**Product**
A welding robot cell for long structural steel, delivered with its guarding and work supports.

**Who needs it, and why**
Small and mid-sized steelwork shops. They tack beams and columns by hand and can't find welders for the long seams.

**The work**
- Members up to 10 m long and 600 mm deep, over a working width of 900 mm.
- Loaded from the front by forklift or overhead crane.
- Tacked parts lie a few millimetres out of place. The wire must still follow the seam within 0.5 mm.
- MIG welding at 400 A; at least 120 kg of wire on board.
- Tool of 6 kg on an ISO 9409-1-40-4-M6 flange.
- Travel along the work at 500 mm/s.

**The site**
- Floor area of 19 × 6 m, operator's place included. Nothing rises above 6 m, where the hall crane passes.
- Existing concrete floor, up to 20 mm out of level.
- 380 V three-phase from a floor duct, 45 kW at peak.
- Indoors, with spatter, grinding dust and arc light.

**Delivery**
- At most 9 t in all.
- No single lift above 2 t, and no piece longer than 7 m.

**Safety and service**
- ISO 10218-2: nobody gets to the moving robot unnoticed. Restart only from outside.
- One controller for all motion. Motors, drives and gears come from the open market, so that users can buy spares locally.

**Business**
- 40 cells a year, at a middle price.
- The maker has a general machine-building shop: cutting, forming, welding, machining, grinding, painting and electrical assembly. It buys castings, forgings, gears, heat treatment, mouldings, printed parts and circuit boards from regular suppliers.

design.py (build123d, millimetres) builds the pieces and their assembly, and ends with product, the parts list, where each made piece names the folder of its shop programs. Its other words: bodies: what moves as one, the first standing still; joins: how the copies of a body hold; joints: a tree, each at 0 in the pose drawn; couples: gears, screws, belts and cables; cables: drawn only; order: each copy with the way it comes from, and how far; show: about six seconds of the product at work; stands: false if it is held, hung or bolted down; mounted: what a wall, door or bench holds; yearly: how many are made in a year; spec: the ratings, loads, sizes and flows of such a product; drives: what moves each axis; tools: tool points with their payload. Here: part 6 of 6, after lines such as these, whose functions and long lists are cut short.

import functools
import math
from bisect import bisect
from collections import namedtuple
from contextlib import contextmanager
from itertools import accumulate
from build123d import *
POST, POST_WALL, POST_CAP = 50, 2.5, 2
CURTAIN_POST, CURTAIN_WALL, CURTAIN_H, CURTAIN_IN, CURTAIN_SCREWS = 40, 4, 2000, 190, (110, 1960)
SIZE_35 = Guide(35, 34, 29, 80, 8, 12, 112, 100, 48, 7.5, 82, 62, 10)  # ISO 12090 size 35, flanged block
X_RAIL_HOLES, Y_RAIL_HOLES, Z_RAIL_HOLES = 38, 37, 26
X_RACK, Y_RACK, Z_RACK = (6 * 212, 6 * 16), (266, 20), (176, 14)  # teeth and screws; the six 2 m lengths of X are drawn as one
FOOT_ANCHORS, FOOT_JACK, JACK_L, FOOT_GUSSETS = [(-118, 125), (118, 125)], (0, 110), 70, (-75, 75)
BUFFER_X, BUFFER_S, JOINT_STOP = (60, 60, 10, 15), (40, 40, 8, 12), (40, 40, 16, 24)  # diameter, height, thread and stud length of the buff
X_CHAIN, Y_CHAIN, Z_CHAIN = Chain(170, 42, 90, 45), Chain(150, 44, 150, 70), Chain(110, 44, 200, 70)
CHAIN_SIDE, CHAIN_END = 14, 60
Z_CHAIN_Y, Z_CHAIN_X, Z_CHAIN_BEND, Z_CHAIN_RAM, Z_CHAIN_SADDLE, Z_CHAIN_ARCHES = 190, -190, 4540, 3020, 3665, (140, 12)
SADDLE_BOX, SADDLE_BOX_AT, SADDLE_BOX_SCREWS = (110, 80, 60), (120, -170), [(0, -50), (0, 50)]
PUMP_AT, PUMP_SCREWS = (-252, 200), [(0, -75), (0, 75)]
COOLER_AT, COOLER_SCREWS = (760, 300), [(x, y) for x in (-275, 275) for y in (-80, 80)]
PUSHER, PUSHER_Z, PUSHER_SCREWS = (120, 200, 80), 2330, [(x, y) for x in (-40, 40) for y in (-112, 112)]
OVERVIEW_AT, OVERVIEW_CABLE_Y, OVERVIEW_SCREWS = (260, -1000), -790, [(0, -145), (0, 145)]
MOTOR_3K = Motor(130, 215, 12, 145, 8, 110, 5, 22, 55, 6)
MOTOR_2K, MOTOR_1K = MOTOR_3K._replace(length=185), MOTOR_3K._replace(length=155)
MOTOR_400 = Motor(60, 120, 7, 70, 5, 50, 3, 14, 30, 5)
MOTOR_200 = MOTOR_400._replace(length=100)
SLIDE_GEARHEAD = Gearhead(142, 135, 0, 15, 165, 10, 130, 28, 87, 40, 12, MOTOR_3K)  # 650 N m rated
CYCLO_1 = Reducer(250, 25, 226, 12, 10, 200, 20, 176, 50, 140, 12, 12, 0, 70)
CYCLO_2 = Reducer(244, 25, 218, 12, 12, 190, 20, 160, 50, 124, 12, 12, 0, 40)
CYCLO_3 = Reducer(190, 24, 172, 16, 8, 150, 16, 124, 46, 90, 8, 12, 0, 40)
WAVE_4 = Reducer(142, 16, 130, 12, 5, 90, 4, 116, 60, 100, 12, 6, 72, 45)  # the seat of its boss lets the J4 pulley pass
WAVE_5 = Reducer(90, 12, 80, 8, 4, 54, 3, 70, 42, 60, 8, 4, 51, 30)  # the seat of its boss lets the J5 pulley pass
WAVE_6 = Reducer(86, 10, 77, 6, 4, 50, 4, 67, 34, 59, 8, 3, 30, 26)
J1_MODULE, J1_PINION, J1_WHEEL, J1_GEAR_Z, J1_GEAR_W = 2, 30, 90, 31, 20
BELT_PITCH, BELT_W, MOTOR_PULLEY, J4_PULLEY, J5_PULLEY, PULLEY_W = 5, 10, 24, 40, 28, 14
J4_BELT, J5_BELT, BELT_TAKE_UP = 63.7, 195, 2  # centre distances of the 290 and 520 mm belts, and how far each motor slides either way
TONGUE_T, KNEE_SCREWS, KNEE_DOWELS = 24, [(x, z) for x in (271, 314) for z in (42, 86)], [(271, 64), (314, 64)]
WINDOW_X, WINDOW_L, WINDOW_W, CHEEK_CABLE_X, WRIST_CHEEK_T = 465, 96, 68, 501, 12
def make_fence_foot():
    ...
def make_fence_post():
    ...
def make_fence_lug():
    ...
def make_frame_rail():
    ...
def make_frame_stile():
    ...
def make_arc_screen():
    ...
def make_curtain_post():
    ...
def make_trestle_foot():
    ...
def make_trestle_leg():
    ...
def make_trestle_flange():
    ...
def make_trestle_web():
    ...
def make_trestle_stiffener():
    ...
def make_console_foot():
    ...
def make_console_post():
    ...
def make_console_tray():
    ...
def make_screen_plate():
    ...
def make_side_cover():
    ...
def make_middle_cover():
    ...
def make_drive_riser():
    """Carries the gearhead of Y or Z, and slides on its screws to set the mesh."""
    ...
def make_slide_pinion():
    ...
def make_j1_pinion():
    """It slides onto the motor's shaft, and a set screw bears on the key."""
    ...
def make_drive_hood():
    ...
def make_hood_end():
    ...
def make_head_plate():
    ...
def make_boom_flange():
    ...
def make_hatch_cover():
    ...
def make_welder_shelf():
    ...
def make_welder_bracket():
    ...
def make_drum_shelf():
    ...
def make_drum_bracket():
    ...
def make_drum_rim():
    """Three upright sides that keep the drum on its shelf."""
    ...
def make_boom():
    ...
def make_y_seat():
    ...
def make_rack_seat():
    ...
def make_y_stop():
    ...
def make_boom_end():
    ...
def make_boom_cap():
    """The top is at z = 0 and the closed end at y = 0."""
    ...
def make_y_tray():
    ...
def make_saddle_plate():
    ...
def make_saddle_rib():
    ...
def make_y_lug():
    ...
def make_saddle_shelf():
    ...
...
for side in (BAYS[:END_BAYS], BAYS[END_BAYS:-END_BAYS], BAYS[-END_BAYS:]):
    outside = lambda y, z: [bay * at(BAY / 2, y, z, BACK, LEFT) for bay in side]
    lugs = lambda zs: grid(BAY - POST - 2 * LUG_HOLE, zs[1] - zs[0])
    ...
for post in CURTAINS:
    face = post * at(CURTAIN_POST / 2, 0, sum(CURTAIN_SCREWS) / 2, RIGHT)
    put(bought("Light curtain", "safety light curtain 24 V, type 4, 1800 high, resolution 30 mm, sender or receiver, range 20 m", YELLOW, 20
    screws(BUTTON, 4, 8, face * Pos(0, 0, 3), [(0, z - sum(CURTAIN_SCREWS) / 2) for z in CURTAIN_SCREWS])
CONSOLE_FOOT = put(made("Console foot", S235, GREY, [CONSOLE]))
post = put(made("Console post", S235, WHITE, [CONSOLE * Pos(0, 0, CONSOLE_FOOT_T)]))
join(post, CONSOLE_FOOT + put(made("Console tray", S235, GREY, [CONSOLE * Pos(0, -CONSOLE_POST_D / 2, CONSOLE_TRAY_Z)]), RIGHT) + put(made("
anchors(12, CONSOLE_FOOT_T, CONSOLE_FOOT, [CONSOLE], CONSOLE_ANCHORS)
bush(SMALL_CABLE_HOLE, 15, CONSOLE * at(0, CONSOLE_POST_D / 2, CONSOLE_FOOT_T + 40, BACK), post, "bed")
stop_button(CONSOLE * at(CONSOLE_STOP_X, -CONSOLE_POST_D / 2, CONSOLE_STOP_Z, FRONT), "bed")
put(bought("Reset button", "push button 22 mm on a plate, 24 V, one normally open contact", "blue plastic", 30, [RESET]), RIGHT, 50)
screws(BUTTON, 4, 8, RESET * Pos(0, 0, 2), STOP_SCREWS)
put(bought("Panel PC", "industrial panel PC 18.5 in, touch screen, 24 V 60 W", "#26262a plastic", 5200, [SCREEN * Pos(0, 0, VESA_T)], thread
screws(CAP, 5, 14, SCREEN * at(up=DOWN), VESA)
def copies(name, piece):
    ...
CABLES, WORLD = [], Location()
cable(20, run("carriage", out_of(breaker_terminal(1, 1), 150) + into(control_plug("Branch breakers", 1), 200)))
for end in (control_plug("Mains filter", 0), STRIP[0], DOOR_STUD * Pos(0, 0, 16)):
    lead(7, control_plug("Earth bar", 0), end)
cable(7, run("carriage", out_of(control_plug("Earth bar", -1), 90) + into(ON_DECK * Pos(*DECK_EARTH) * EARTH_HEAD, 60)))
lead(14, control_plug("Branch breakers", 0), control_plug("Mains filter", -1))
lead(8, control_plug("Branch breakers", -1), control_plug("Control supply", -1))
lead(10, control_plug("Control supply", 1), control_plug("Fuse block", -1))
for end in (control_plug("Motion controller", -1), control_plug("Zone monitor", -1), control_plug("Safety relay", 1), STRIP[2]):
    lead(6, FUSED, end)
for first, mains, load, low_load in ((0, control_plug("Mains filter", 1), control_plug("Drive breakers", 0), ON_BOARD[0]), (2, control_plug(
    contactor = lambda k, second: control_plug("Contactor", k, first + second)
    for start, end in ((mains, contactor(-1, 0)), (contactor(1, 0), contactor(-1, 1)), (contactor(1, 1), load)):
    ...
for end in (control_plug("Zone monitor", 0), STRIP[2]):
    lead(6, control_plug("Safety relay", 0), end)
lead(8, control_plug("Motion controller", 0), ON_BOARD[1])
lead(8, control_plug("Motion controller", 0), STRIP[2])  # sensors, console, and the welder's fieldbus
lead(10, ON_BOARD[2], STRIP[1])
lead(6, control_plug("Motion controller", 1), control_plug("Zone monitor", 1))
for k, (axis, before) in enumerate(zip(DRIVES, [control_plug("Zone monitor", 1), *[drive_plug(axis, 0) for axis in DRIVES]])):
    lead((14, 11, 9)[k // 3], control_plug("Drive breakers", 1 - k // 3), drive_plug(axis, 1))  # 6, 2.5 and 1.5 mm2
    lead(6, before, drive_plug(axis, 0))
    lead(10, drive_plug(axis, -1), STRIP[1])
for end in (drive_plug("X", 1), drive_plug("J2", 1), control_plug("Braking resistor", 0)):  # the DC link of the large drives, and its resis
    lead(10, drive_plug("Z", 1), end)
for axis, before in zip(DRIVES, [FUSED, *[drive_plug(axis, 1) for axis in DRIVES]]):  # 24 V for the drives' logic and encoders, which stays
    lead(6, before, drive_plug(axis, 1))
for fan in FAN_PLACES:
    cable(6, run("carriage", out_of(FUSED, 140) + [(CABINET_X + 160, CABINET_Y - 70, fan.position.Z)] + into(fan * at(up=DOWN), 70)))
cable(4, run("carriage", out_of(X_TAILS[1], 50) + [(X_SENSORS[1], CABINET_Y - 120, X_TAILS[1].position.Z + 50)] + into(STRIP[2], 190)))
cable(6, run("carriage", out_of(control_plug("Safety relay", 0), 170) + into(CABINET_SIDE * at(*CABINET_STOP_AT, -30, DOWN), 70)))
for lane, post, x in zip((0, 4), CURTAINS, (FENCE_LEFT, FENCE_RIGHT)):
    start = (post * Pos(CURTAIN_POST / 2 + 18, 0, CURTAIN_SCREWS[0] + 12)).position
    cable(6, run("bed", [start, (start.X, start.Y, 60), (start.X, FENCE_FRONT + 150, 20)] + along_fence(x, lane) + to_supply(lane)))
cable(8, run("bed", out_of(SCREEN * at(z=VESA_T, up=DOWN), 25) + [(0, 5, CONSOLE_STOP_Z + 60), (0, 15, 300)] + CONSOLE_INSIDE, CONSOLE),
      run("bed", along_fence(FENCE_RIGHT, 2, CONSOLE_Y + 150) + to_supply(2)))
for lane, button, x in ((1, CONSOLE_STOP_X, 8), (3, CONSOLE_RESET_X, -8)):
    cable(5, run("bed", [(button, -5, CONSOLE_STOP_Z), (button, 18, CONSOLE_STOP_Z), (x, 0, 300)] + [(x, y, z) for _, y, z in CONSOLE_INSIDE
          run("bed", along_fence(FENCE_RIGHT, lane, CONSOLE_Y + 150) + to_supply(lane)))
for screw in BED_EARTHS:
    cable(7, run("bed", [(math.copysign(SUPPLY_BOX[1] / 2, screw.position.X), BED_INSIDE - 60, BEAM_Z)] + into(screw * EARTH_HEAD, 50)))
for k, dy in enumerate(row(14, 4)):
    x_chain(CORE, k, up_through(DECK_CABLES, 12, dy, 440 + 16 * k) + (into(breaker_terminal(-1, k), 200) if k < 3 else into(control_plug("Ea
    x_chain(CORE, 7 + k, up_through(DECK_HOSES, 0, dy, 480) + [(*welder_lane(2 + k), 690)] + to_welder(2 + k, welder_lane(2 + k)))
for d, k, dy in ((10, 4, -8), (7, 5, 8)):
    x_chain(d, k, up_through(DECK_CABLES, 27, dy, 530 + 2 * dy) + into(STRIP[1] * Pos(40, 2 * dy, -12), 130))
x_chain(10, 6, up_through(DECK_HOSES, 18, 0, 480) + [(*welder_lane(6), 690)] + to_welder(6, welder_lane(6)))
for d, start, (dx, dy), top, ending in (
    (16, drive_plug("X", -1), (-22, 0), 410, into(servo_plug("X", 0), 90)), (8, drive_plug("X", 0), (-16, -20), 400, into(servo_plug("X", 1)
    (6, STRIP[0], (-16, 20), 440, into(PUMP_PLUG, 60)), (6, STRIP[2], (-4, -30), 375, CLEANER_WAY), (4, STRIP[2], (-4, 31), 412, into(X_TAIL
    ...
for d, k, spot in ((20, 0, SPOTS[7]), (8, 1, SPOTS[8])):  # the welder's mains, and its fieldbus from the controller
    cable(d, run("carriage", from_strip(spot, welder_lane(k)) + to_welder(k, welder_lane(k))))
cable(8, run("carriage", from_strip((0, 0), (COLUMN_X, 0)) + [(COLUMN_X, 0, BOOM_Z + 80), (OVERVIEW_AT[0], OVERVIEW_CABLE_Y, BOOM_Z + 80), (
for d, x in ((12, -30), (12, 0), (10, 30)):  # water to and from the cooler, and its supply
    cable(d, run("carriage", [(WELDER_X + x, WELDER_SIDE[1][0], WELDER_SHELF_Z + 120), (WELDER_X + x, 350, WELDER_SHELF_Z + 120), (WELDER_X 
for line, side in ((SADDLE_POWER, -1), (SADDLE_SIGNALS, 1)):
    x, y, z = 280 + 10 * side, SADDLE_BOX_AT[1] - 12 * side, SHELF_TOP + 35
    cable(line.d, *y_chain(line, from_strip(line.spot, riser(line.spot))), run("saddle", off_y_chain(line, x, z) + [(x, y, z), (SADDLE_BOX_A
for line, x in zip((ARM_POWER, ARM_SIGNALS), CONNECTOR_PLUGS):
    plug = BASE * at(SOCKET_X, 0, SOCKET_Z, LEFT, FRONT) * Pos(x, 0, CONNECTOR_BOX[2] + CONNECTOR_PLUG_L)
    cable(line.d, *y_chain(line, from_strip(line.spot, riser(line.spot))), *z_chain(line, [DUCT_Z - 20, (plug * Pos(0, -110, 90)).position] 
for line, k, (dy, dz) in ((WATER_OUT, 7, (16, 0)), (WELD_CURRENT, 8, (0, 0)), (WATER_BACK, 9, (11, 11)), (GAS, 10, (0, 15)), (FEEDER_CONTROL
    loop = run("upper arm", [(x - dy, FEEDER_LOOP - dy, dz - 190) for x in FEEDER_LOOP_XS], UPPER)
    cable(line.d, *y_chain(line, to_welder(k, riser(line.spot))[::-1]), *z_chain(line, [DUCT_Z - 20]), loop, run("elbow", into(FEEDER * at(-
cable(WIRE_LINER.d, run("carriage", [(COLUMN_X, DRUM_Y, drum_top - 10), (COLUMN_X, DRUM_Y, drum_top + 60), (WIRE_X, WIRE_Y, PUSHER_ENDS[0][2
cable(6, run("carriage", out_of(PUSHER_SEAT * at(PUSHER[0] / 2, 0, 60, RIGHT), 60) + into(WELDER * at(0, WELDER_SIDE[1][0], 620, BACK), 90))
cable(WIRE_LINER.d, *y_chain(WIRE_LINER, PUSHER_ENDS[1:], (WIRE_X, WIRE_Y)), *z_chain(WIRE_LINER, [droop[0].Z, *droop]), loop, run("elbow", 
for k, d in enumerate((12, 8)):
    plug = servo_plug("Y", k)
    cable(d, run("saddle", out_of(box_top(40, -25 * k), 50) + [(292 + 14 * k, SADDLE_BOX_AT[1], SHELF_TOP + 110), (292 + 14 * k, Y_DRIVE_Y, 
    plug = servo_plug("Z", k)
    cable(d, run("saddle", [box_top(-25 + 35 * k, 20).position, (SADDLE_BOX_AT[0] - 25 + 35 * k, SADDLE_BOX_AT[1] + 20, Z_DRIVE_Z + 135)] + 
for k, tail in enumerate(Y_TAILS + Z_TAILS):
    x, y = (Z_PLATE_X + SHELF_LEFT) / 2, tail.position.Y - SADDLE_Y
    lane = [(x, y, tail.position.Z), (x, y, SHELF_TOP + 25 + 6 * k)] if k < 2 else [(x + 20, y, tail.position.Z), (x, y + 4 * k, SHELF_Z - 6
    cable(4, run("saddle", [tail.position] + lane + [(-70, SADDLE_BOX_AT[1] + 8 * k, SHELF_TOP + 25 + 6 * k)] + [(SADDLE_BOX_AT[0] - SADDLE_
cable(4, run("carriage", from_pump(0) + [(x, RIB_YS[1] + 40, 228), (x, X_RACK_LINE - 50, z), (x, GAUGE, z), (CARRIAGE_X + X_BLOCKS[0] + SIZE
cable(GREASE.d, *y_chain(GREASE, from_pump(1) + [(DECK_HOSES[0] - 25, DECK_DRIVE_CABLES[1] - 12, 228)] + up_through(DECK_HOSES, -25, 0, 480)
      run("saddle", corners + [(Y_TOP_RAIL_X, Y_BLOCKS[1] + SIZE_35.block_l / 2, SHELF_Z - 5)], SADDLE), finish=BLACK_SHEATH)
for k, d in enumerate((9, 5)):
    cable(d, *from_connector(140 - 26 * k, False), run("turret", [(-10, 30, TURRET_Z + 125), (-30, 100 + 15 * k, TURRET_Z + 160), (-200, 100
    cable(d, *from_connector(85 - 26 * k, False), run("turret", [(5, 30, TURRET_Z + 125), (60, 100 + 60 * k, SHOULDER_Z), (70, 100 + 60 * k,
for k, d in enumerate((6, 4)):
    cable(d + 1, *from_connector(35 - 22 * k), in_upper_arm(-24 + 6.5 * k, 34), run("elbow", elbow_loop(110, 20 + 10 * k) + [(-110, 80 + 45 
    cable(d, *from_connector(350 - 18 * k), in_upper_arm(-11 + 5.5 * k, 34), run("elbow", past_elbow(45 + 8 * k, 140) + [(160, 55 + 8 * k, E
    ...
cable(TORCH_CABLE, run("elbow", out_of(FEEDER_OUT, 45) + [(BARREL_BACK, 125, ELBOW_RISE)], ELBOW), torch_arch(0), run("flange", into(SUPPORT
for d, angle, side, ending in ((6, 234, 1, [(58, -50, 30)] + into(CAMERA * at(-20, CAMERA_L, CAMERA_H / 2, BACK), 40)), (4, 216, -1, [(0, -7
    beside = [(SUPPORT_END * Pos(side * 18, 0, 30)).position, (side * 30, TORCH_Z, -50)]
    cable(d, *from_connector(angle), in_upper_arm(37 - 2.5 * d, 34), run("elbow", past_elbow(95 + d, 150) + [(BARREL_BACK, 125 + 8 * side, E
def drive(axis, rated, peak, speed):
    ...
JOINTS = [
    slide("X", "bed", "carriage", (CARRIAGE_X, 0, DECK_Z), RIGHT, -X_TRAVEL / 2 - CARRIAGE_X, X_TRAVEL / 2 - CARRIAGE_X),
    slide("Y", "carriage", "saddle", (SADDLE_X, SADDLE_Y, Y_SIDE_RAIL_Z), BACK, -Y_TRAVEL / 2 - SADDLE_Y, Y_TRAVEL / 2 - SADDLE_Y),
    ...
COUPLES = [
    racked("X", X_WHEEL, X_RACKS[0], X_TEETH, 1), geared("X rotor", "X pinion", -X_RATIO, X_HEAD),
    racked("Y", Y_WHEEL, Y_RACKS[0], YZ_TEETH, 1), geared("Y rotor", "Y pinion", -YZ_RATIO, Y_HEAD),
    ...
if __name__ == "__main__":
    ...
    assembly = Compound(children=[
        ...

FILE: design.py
        *copies("Head plate", make_head_plate()),  # Head plate
        *copies("Welder shelf", make_welder_shelf()),  # Welder shelf
        *copies("Welder bracket", make_welder_bracket()),  # Welder bracket
        *copies("Drum shelf", make_drum_shelf()),  # Drum shelf
        *copies("Drum bracket", make_drum_bracket()),  # Drum bracket
        *copies("Drum rim", make_drum_rim()),  # Drum rim
        *copies("Cable bush 80x60", cable_bush(80, 60)),  # Cable bush 80x60
        *copies("Cable bush 80x15", cable_bush(80, 15)),  # Cable bush 80x15
        *copies("Cable bush 100x15", cable_bush(100, 15)),  # Cable bush 100x15
        *copies("Hatch cover", make_hatch_cover()),  # Hatch cover
        *copies("Boom", make_boom()),  # Boom
        *copies("Boom flange", make_boom_flange()),  # Boom flange
        *copies("Y seat", make_y_seat()),  # Y seat
        *copies("Rack seat", make_rack_seat()),  # Rack seat
        *copies("Y stop", make_y_stop()),  # Y stop
        *copies("Boom end", make_boom_end()),  # Boom end
        *copies("Cable bush 32x15", cable_bush(32, 15)),  # Cable bush 32x15
        *copies("Y rail", rail(SIZE_35, Y_RAIL_HOLES)),  # Y rail
        *copies("Y rack", rack(Y_RACK)),  # Y rack
        *copies("Guide block", guide_block(SIZE_35)),  # Guide block
        *copies("Buffer 40", buffer(*BUFFER_S)),  # Buffer 40
        *copies("Boom cap", make_boom_cap()),  # Boom cap
        *copies("Y tray", make_y_tray()),  # Y tray
        *copies("Overview camera", boxed_unit(80, 260, 60, OVERVIEW_SCREWS, 6)),  # Overview camera
        *copies("Saddle plate", make_saddle_plate()),  # Saddle plate
        *copies("Saddle rib", make_saddle_rib()),  # Saddle rib
        *copies("Y lug", make_y_lug()),  # Y lug
        *copies("Saddle shelf", make_saddle_shelf()),  # Saddle shelf
        *copies("Drive riser", make_drive_riser()),  # Drive riser
        *copies("Washer M12", washer(12)),  # Washer M12

        *copies("Slide gearhead case", gearhead_case(SLIDE_GEARHEAD)),  # Slide gearhead case
        *copies("Slide gearhead output", gearhead_output(SLIDE_GEARHEAD)),  # Slide gearhead output
        *copies("Slide gearhead input", gearhead_input(SLIDE_GEARHEAD)),  # Slide gearhead input
        *copies("Slide pinion", make_slide_pinion()),  # Slide pinion
        *copies("Servo 2 kW stator", motor_case(MOTOR_2K)),  # Servo 2 kW stator
        *copies("Servo 2 kW rotor", motor_rotor(MOTOR_2K)),  # Servo 2 kW rotor
        *copies("Chain arm", make_chain_arm()),  # Chain arm
        *copies("Chain bracket", make_chain_bracket()),  # Chain bracket
        *copies("Saddle box", boxed_unit(*SADDLE_BOX, SADDLE_BOX_SCREWS, 6)),  # Saddle box
        *copies("Y chain", drag_chain(Y_CHAIN, Y_RUN, 180)),  # Y chain
        *copies("Y chain end", drag_chain(Y_CHAIN, CHAIN_END)),  # Y chain end
        *copies("Ram tube", make_ram_tube()),  # Ram tube
        *copies("Ram seat", make_ram_seat()),  # Ram seat
        *copies("Ram flange", make_ram_flange()),  # Ram flange
        *copies("Ram gusset", make_ram_gusset()),  # Ram gusset
        *copies("Ram cap", make_ram_cap()),  # Ram cap
        *copies("Hood cheek", make_hood_cheek()),  # Hood cheek
        *copies("Hood skin", make_hood_skin()),  # Hood skin
        *copies("Ram striker", make_ram_striker()),  # Ram striker
        *copies("Cable duct", make_cable_duct()),  # Cable duct
        *copies("Chain guide", make_chain_guide()),  # Chain guide
        *copies("Conduit jib", make_conduit_jib()),  # Conduit jib
        *copies("Z rail", rail(SIZE_35, Z_RAIL_HOLES)),  # Z rail
        *copies("Z rack", rack(Z_RACK)),  # Z rack
        *copies("Z plate", make_z_plate()),  # Z plate
        *copies("Z stop", make_z_stop()),  # Z stop
        *copies("Servo 3 kW stator", motor_case(MOTOR_3K)),  # Servo 3 kW stator
        *copies("Servo 3 kW rotor", motor_rotor(MOTOR_3K)),  # Servo 3 kW rotor
        *copies("Z chain", drag_chain(Z_CHAIN, Z_RUN, Z_CHAIN_ARCHES[0])),  # Z chain
        *copies("Z chain end", drag_chain(Z_CHAIN, Z_CHAIN_BEND - Z_CHAIN_SADDLE, Z_CHAIN_ARCHES[1])),  # Z chain end
        *copies("Welder", make_welder()),  # Welder
        *copies("Welder bumper", make_welder_bumper()),  # Welder bumper
        *copies("Push feeder", boxed_unit(*PUSHER, PUSHER_SCREWS, 6)),  # Push feeder
        *copies("Wire drum", make_wire_drum()),  # Wire drum
        *copies("Drum hood", make_drum_hood()),  # Drum hood
        *copies("Cooler", boxed_unit(520, 240, 330, COOLER_SCREWS, 8, radius=12)),  # Cooler
        *copies("Lubrication pump", boxed_unit(110, 120, 260, PUMP_SCREWS, 6, radius=30)),  # Lubrication pump
        *copies("Torch cleaner", make_torch_cleaner()),  # Torch cleaner
        *copies("Drive hood", make_drive_hood()),  # Drive hood
        *copies("Hood end", make_hood_end()),  # Hood end
        *copies("Cabinet shell", make_cabinet_shell()),  # Cabinet shell
        *copies("Clinch nut M5", clinch_nut(5)),  # Clinch nut M5
        *copies("Clinch nut M4", clinch_nut(4)),  # Clinch nut M4
        *copies("Mounting panel", make_mounting_panel()),  # Mounting panel
        *copies("Cabinet floor", make_cabinet_floor()),  # Cabinet floor
        *copies("Cabinet roof", make_cabinet_roof()),  # Cabinet roof
        *copies("Door sill", make_door_sill()),  # Door sill
        *copies("Large servo drive", control_unit("Large servo drive")),  # Large servo drive
        *copies("Middle servo drive", control_unit("Middle servo drive")),  # Middle servo drive
        *copies("Small servo drive", control_unit("Small servo drive")),  # Small servo drive
        *copies("Braking resistor", control_unit("Braking resistor")),  # Braking resistor
        *copies("Branch breakers", control_unit("Branch breakers")),  # Branch breakers
        *copies("Drive breakers", control_unit("Drive breakers")),  # Drive breakers
        *copies("Motion controller", control_unit("Motion controller")),  # Motion controller
        *copies("Zone monitor", control_unit("Zone monitor")),  # Zone monitor
        *copies("Safety relay", control_unit("Safety relay")),  # Safety relay
        *copies("Control supply", control_unit("Control supply")),  # Control supply
        *copies("Terminal strip", control_unit("Terminal strip")),  # Terminal strip
        *copies("Earth bar", control_unit("Earth bar")),  # Earth bar
        *copies("Mains filter", control_unit("Mains filter")),  # Mains filter
        *copies("Contactor", control_unit("Contactor")),  # Contactor
        *copies("Fuse block", control_unit("Fuse block")),  # Fuse block
        *copies("Board spacer", make_board_spacer()),  # Board spacer
        *copies("Brake board", make_brake_board()),  # Brake board
        *copies("Cabinet fan", make_cabinet_fan()),  # Cabinet fan
        *copies("Inlet filter", make_inlet_filter()),  # Inlet filter
        *copies("Stop button", make_stop_button()),  # Stop button
        *copies("Main breaker", make_main_breaker()),  # Main breaker
        *copies("Breaker handle", make_breaker_handle()),  # Breaker handle
        *copies("Cabinet door", make_cabinet_door()),  # Cabinet door
        *copies("Earth stud", make_earth_stud()),  # Earth stud
        *copies("Door panel", make_door_panel()),  # Door panel
        *copies("Door gasket", make_door_gasket()),  # Door gasket
        *copies("Door grip", make_door_grip()),  # Door grip
        *copies("Door hinge", make_door_hinge()),  # Door hinge
        *copies("Side cover", make_side_cover()),  # Side cover
        *copies("Middle cover", make_middle_cover()),  # Middle cover
        *copies("Turret", make_turret()),  # Turret
        *copies("Cable tube", make_cable_tube()),  # Cable tube
        *copies("Stop pin", make_stop_pin()),  # Stop pin
        *copies("Grease nipple", make_grease_nipple()),  # Grease nipple
        *copies("Grease plug", set_screw(8, 8)),  # Grease plug
        *copies("J1 reducer case", reducer_case(CYCLO_1)),  # J1 reducer case
        *copies("J1 reducer output", reducer_output(CYCLO_1)),  # J1 reducer output
        *copies("J1 reducer input", reducer_input(CYCLO_1, -J1_GEAR_Z - J1_GEAR_W, CYCLO_1.height - 2, hollow=60, gear=True)),  # J1 reducer input
        *copies("Arm base", make_arm_base()),  # Arm base
        *copies("Shaft seal", make_shaft_seal()),  # Shaft seal
        *copies("Joint stop", buffer(*JOINT_STOP)),  # Joint stop
        *copies("Connector box", make_connector_box()),  # Connector box
        *copies("J1 pinion", make_j1_pinion()),  # J1 pinion
        *copies("Set screw M5x6", set_screw(5, 6)),  # Set screw M5x6
        *copies("J2 reducer case", reducer_case(CYCLO_2)),  # J2 reducer case
        *copies("J2 reducer output", reducer_output(CYCLO_2)),  # J2 reducer output
        *copies("J2 reducer input", reducer_input(CYCLO_2, -42, 30, motor=MOTOR_3K)),  # J2 reducer input
        *copies("Upper arm", make_upper_arm()),  # Upper arm
        *copies("Shoulder disc", make_shoulder_disc()),  # Shoulder disc
        *copies("Elbow disc", make_elbow_disc()),  # Elbow disc
        *copies("Elbow", make_elbow()),  # Elbow
        *copies("J3 reducer case", reducer_case(CYCLO_3)),  # J3 reducer case
        *copies("J3 reducer output", reducer_output(CYCLO_3)),  # J3 reducer output
        *copies("J3 reducer input", reducer_input(CYCLO_3, -42, 30, motor=MOTOR_1K)),  # J3 reducer input
        *copies("Servo 1 kW stator", motor_case(MOTOR_1K)),  # Servo 1 kW stator
        *copies("Servo 1 kW rotor", motor_rotor(MOTOR_1K)),  # Servo 1 kW rotor
        *copies("J4 housing", make_j4_housing()),  # J4 housing
        *copies("Diamond pin 8", diamond_pin(8, 40, TONGUE_T)),  # Diamond pin 8
        *copies("Forearm", make_forearm()),  # Forearm
        *copies("J4 guard tube", make_j4_guard_tube()),  # J4 guard tube
        *copies("J4 reducer case", reducer_case(WAVE_4)),  # J4 reducer case
        *copies("J4 reducer output", reducer_output(WAVE_4)),  # J4 reducer output
        *copies("J4 reducer input", reducer_input(WAVE_4, -2, J4_INPUT_END, hollow=36)),  # J4 reducer input
        *copies("J4 pulley", pulley(J4_PULLEY, WAVE_4.bore)),  # J4 pulley
        *copies("J4 belt", belt(J4_PULLEY, J4_BELT)),  # J4 belt
        *copies("J4 motor plate", make_j4_motor_plate()),  # J4 motor plate
        *copies("Servo 400 W stator", motor_case(MOTOR_400)),  # Servo 400 W stator
        *copies("Servo 400 W rotor", motor_rotor(MOTOR_400)),  # Servo 400 W rotor
        *copies("Motor pulley", pulley(MOTOR_PULLEY, MOTOR_200.shaft, MOTOR_200.key)),  # Motor pulley
        *copies("Set screw M4x6", set_screw(4, 6)),  # Set screw M4x6
        *copies("Washer M5", washer(5)),  # Washer M5
        *copies("Feeder plate", make_feeder_plate()),  # Feeder plate
        *copies("Wire feeder", make_wire_feeder()),  # Wire feeder
        *copies("Shoulder cover", make_shoulder_cover()),  # Shoulder cover
        *copies("Elbow cover", make_elbow_cover()),  # Elbow cover
        *copies("Wrist housing", make_wrist_housing()),  # Wrist housing
        *copies("J6 reducer case", reducer_case(WAVE_6)),  # J6 reducer case
        *copies("J6 reducer output", reducer_output(WAVE_6)),  # J6 reducer output
        *copies("J6 reducer input", reducer_input(WAVE_6, -4, 24, motor=MOTOR_200)),  # J6 reducer input
        *copies("Servo 200 W stator", motor_case(MOTOR_200)),  # Servo 200 W stator
        *copies("Servo 200 W rotor", motor_rotor(MOTOR_200)),  # Servo 200 W rotor
        *copies("Wrist cap", make_wrist_cap()),  # Wrist cap
        *copies("J5 guard tube", make_j5_guard_tube()),  # J5 guard tube
        *copies("J5 reducer case", reducer_case(WAVE_5)),  # J5 reducer case
        *copies("J5 reducer output", reducer_output(WAVE_5)),  # J5 reducer output
        *copies("J5 reducer input", reducer_input(WAVE_5, -2, J5_INPUT_END, hollow=21)),  # J5 reducer input
        *copies("Wrist cheek", make_wrist_cheek()),  # Wrist cheek
        *copies("J5 motor plate", make_j5_motor_plate()),  # J5 motor plate
        *copies("Washer M4", washer(4)),  # Washer M4
        *copies("Diamond pin 6", diamond_pin(6, 20, WRIST_CHEEK_T)),  # Diamond pin 6
        *copies("J5 pulley", pulley(J5_PULLEY, WAVE_5.bore)),  # J5 pulley
        *copies("J5 belt", belt(J5_PULLEY, J5_BELT)),  # J5 belt
        *copies("Belt cover", make_belt_cover()),  # Belt cover
        *copies("Tool flange", make_tool_flange()),  # Tool flange
        *copies("Crash mount", make_crash_mount()),  # Crash mount
        *copies("Torch holder", make_torch_holder()),  # Torch holder
        *copies("Torch", make_torch()),  # Torch
        *copies("Cable support", make_cable_support()),  # Cable support
        *copies("Camera bracket", make_camera_bracket()),  # Camera bracket
        *copies("Seam camera", make_seam_camera()),  # Seam camera
        *copies("Trestle web", make_trestle_web()),  # Trestle web
        *copies("Trestle flange", make_trestle_flange()),  # Trestle flange
        *copies("Trestle stiffener", make_trestle_stiffener()),  # Trestle stiffener
        *copies("Trestle leg", make_trestle_leg()),  # Trestle leg
        *copies("Trestle foot", make_trestle_foot()),  # Trestle foot
        *copies("Fence foot", make_fence_foot()),  # Fence foot
        *copies("Fence post", make_fence_post()),  # Fence post
        *copies("Curtain post", make_curtain_post()),  # Curtain post
        *copies("Fence lug", make_fence_lug()),  # Fence lug
        *copies("Post plug", tube_plug(POST, POST_WALL)),  # Post plug
        *copies("Curtain plug", tube_plug(CURTAIN_POST, CURTAIN_WALL)),  # Curtain plug
        *copies("Frame rail", make_frame_rail()),  # Frame rail
        *copies("Frame stile", make_frame_stile()),  # Frame stile
        *copies("Fence mesh", make_fence_mesh()),  # Fence mesh
        *copies("Arc screen", make_arc_screen()),  # Arc screen
        *copies("Flanged screw", make_flanged_screw()),  # Flanged screw
        *copies("Light curtain", make_light_curtain()),  # Light curtain
        *copies("Console foot", make_console_foot()),  # Console foot
        *copies("Console post", make_console_post()),  # Console post
        *copies("Console tray", make_console_tray()),  # Console tray
        *copies("Screen plate", make_screen_plate()),  # Screen plate
        *copies("Reset button", make_reset_button()),  # Reset button
        *copies("Panel PC", make_panel_pc()),  # Panel PC
        *copies("Button screw M4x8", button_screw(4, 8)),  # Button screw M4x8
        *copies("Button screw M4x16", button_screw(4, 16)),  # Button screw M4x16
        *copies("Button screw M5x8", button_screw(5, 8)),  # Button screw M5x8
        *copies("Button screw M5x10", button_screw(5, 10)),  # Button screw M5x10
        *copies("Button screw M5x12", button_screw(5, 12)),  # Button screw M5x12
        *copies("Button screw M5x16", button_screw(5, 16)),  # Button screw M5x16
        *copies("Button screw M6x8", button_screw(6, 8)),  # Button screw M6x8
        *copies("Button screw M6x12", button_screw(6, 12)),  # Button screw M6x12
        *copies("Button screw M8x16", button_screw(8, 16)),  # Button screw M8x16
        *copies("Button screw M8x25", button_screw(8, 25)),  # Button screw M8x25
        *copies("Cap screw M3x16", cap_screw(3, 16)),  # Cap screw M3x16
        *copies("Cap screw M4x12", cap_screw(4, 12)),  # Cap screw M4x12
        *copies("Cap screw M4x16", cap_screw(4, 16)),  # Cap screw M4x16
        *copies("Cap screw M4x20", cap_screw(4, 20)),  # Cap screw M4x20
        *copies("Cap screw M4x30", cap_screw(4, 30)),  # Cap screw M4x30
        *copies("Cap screw M5x12", cap_screw(5, 12)),  # Cap screw M5x12
        *copies("Cap screw M5x14", cap_screw(5, 14)),  # Cap screw M5x14
        *copies("Cap screw M5x16", cap_screw(5, 16)),  # Cap screw M5x16
        *copies("Cap screw M5x20", cap_screw(5, 20)),  # Cap screw M5x20
        *copies("Cap screw M5x25", cap_screw(5, 25)),  # Cap screw M5x25
        *copies("Cap screw M5x30", cap_screw(5, 30)),  # Cap screw M5x30
        *copies("Cap screw M6x16", cap_screw(6, 16)),  # Cap screw M6x16
        *copies("Cap screw M6x25", cap_screw(6, 25)),  # Cap screw M6x25
        *copies("Cap screw M6x30", cap_screw(6, 30)),  # Cap screw M6x30
        *copies("Cap screw M6x50", cap_screw(6, 50)),  # Cap screw M6x50
        *copies("Cap screw M6x55", cap_screw(6, 55)),  # Cap screw M6x55
        *copies("Cap screw M8x10", cap_screw(8, 10)),  # Cap screw M8x10
        *copies("Cap screw M8x12", cap_screw(8, 12)),  # Cap screw M8x12
        *copies("Cap screw M8x20", cap_screw(8, 20)),  # Cap screw M8x20
        *copies("Cap screw M8x25", cap_screw(8, 25)),  # Cap screw M8x25
        *copies("Cap screw M8x30", cap_screw(8, 30)),  # Cap screw M8x30
        *copies("Cap screw M8x35", cap_screw(8, 35)),  # Cap screw M8x35
        *copies("Cap screw M8x40", cap_screw(8, 40)),  # Cap screw M8x40
        *copies("Cap screw M10x30", cap_screw(10, 30)),  # Cap screw M10x30
        *copies("Cap screw M10x40", cap_screw(10, 40)),  # Cap screw M10x40
        *copies("Cap screw M10x45", cap_screw(10, 45)),  # Cap screw M10x45
        *copies("Cap screw M12x35", cap_screw(12, 35)),  # Cap screw M12x35
        *copies("Cap screw M12x40", cap_screw(12, 40)),  # Cap screw M12x40
        *copies("Cap screw M12x50", cap_screw(12, 50)),  # Cap screw M12x50
        *copies("Cap screw M16x45", cap_screw(16, 45)),  # Cap screw M16x45
        *copies("Cap screw M16x50", cap_screw(16, 50)),  # Cap screw M16x50
        *copies("Cap screw M20x45", cap_screw(20, 45)),  # Cap screw M20x45
        *copies("Dowel 6x20", dowel(6, 20)),  # Dowel 6x20
        *copies("Dowel 8x20", dowel(8, 20)),  # Dowel 8x20
        *copies("Dowel 8x40", dowel(8, 40)),  # Dowel 8x40
        *copies("Dowel 10x40", dowel(10, 40)),  # Dowel 10x40
        *copies("Dowel 16x50", dowel(16, 50)),  # Dowel 16x50
        *copies("Hexagon bolt M20x70", hexagon_bolt(20, JACK_L)),  # Hexagon bolt M20x70
        *copies("Hexagon bolt M24x55", hexagon_bolt(24, 55)),  # Hexagon bolt M24x55
    ])

product = {
    "name": "Nine-axis cantilever welding robot station",
    "yearly": 40,

    "pieces": PIECES,
    "bodies": BODIES,
    "joins": JOINS,
    "joints": JOINTS,
    "couples": COUPLES,
    "drives": [
        drive("X", 9300, 22000, 500), drive("Y", 10500, 21000, 150), drive("Z", 15800, 24000, 150),
        drive("J1", 800, 2000, 160), drive("J2", 1000, 2600, 160), drive("J3", 400, 1000, 170),
        drive("J4", 60, 180, 330), drive("J5", 40, 95, 330), drive("J6", 20, 44, 500),
    ],
    "tools": [{"on": "Tool flange-1", "at": point(FLANGE, 0, 0, 0), "payload_kg": 6}],
    # Supply rails
    #   380 V, 3 phases, 100 A: floor duct, supply box, X chain, main breaker (its handle is on the cabinet's right side), branch breakers. From there 6 A to the control supply;
    #     40 A through contactors 3 and 4 in series to the welder, which feeds its cooler and both wire feeders;
    #     and 40 A through the filter and contactors 1 and 2 in series to the drive breakers: 32 A for the large drives, 16 A for the middle and 10 A for the small ones.
    #   24 V, 40 A, from the control supply through the fuse block: 4 A controller and zone monitor, 8 A logic of the nine drives, 2 A safety relay with its buttons and contactor coils, 2 A fans and pump,
    #     3 A cameras, limit and crash switches, 4 A console and light curtain, 4 A through contactors 3 and 4 to the torch cleaner, and 10 A through contactors 1 and 2 to the brake board, which draws 7 A.
    #   Earth: from the supply box to both bed sections, and with the mains to the earth bar; from there to door, deck and filter, and in their cables to welder, drives and motors.
    # Motors, each with its brake on one output of the brake board, and its encoder on its own drive
    #   X 5.5 kW, Z 3 kW, J2 3 kW: large drives, 17 A (42 A peak), on one DC link with the 1 kW braking resistor, which takes the 0.6 kW of the sinking ram.
    #   Y 2 kW, J1 2 kW, J3 1 kW: middle drives, 8.5 A (25 A peak). J4 400 W, J5 and J6 200 W: small drives, 3.5 A (11 A peak).
    #   X by cables under the deck; Y and Z by a power and a signal cable through the Y chain to the saddle box; J1 to J6 by two more through both chains to the connector box, and on through the hollow joints.
    # Inputs of the controller: crash switch and seam camera (in the arm's signal cable), overview camera (through the boom), console (through the X chain).
    #   The six limit switches (X by the terminal strip, Y and Z by the saddle box) go to the quick-stop inputs of their drives.
    # Stop circuit: both stop buttons, the light curtain and the zone monitor go in two channels to the safety relay. It drops all four contactors, and with them drives, brakes, welder, wire feed, gas valve and torch cleaner.
    #   It closes again only by the reset button on the console, outside the cell, and only if every contactor's mirror contact has closed.
    #   The zone monitor reads the drives' safe positions and works their safe torque off by the bus, which stays alive during a stop.
    #   It keeps arm and torch inside the fence and 500 behind the light curtain, and holds them to 250 mm/s within 1200 of it, in front of the trestles.
    # Welding: the controller strikes, sets and watches the arc by a fieldbus cable to the welder. Current, two water hoses, gas and the feeder's control run each by itself from the welder to the feeder,
    #   and the wire in a roller liner from the drum through the push feeder; the return comes from the work by the floor duct and the X chain.
    "cables": CABLES,
    "order": ORDER,
    "stands": False,
    "mounted": FEET_COPIES + SUPPLY_COPY + FENCE_FEET + CONSOLE_FOOT + TRESTLE_FEET,
    "show": [
        {"move": {"X": -2650, "Y": -100, "Z": 300, "J2": 23, "J3": 28, "J5": 23, "J6": 180}, "seconds": 1.5},
        {"move": {"Z": 0, "J2": 20, "J3": 34, "J4": 13, "J5": 5}, "seconds": 0.6},
        {"move": {"X": 2650}, "seconds": 2, "steady": True},
        {"move": {"Y": -700, "Z": -100, "J1": -41, "J2": 19, "J3": 30, "J4": 45, "J5": 9, "J6": 157}, "seconds": 1},
        {"move": {"X": 0, "Y": 0, "Z": 0, "J1": 0, "J2": 0, "J3": 0, "J4": 0, "J5": 0, "J6": 0}, "seconds": 1.5},
    ],
    "spec": {"grams": 8100000, "volts": 380, "watts": 45000},  # an estimate: 6.4 t of machine and 1.7 t of trestles, fence and console
}
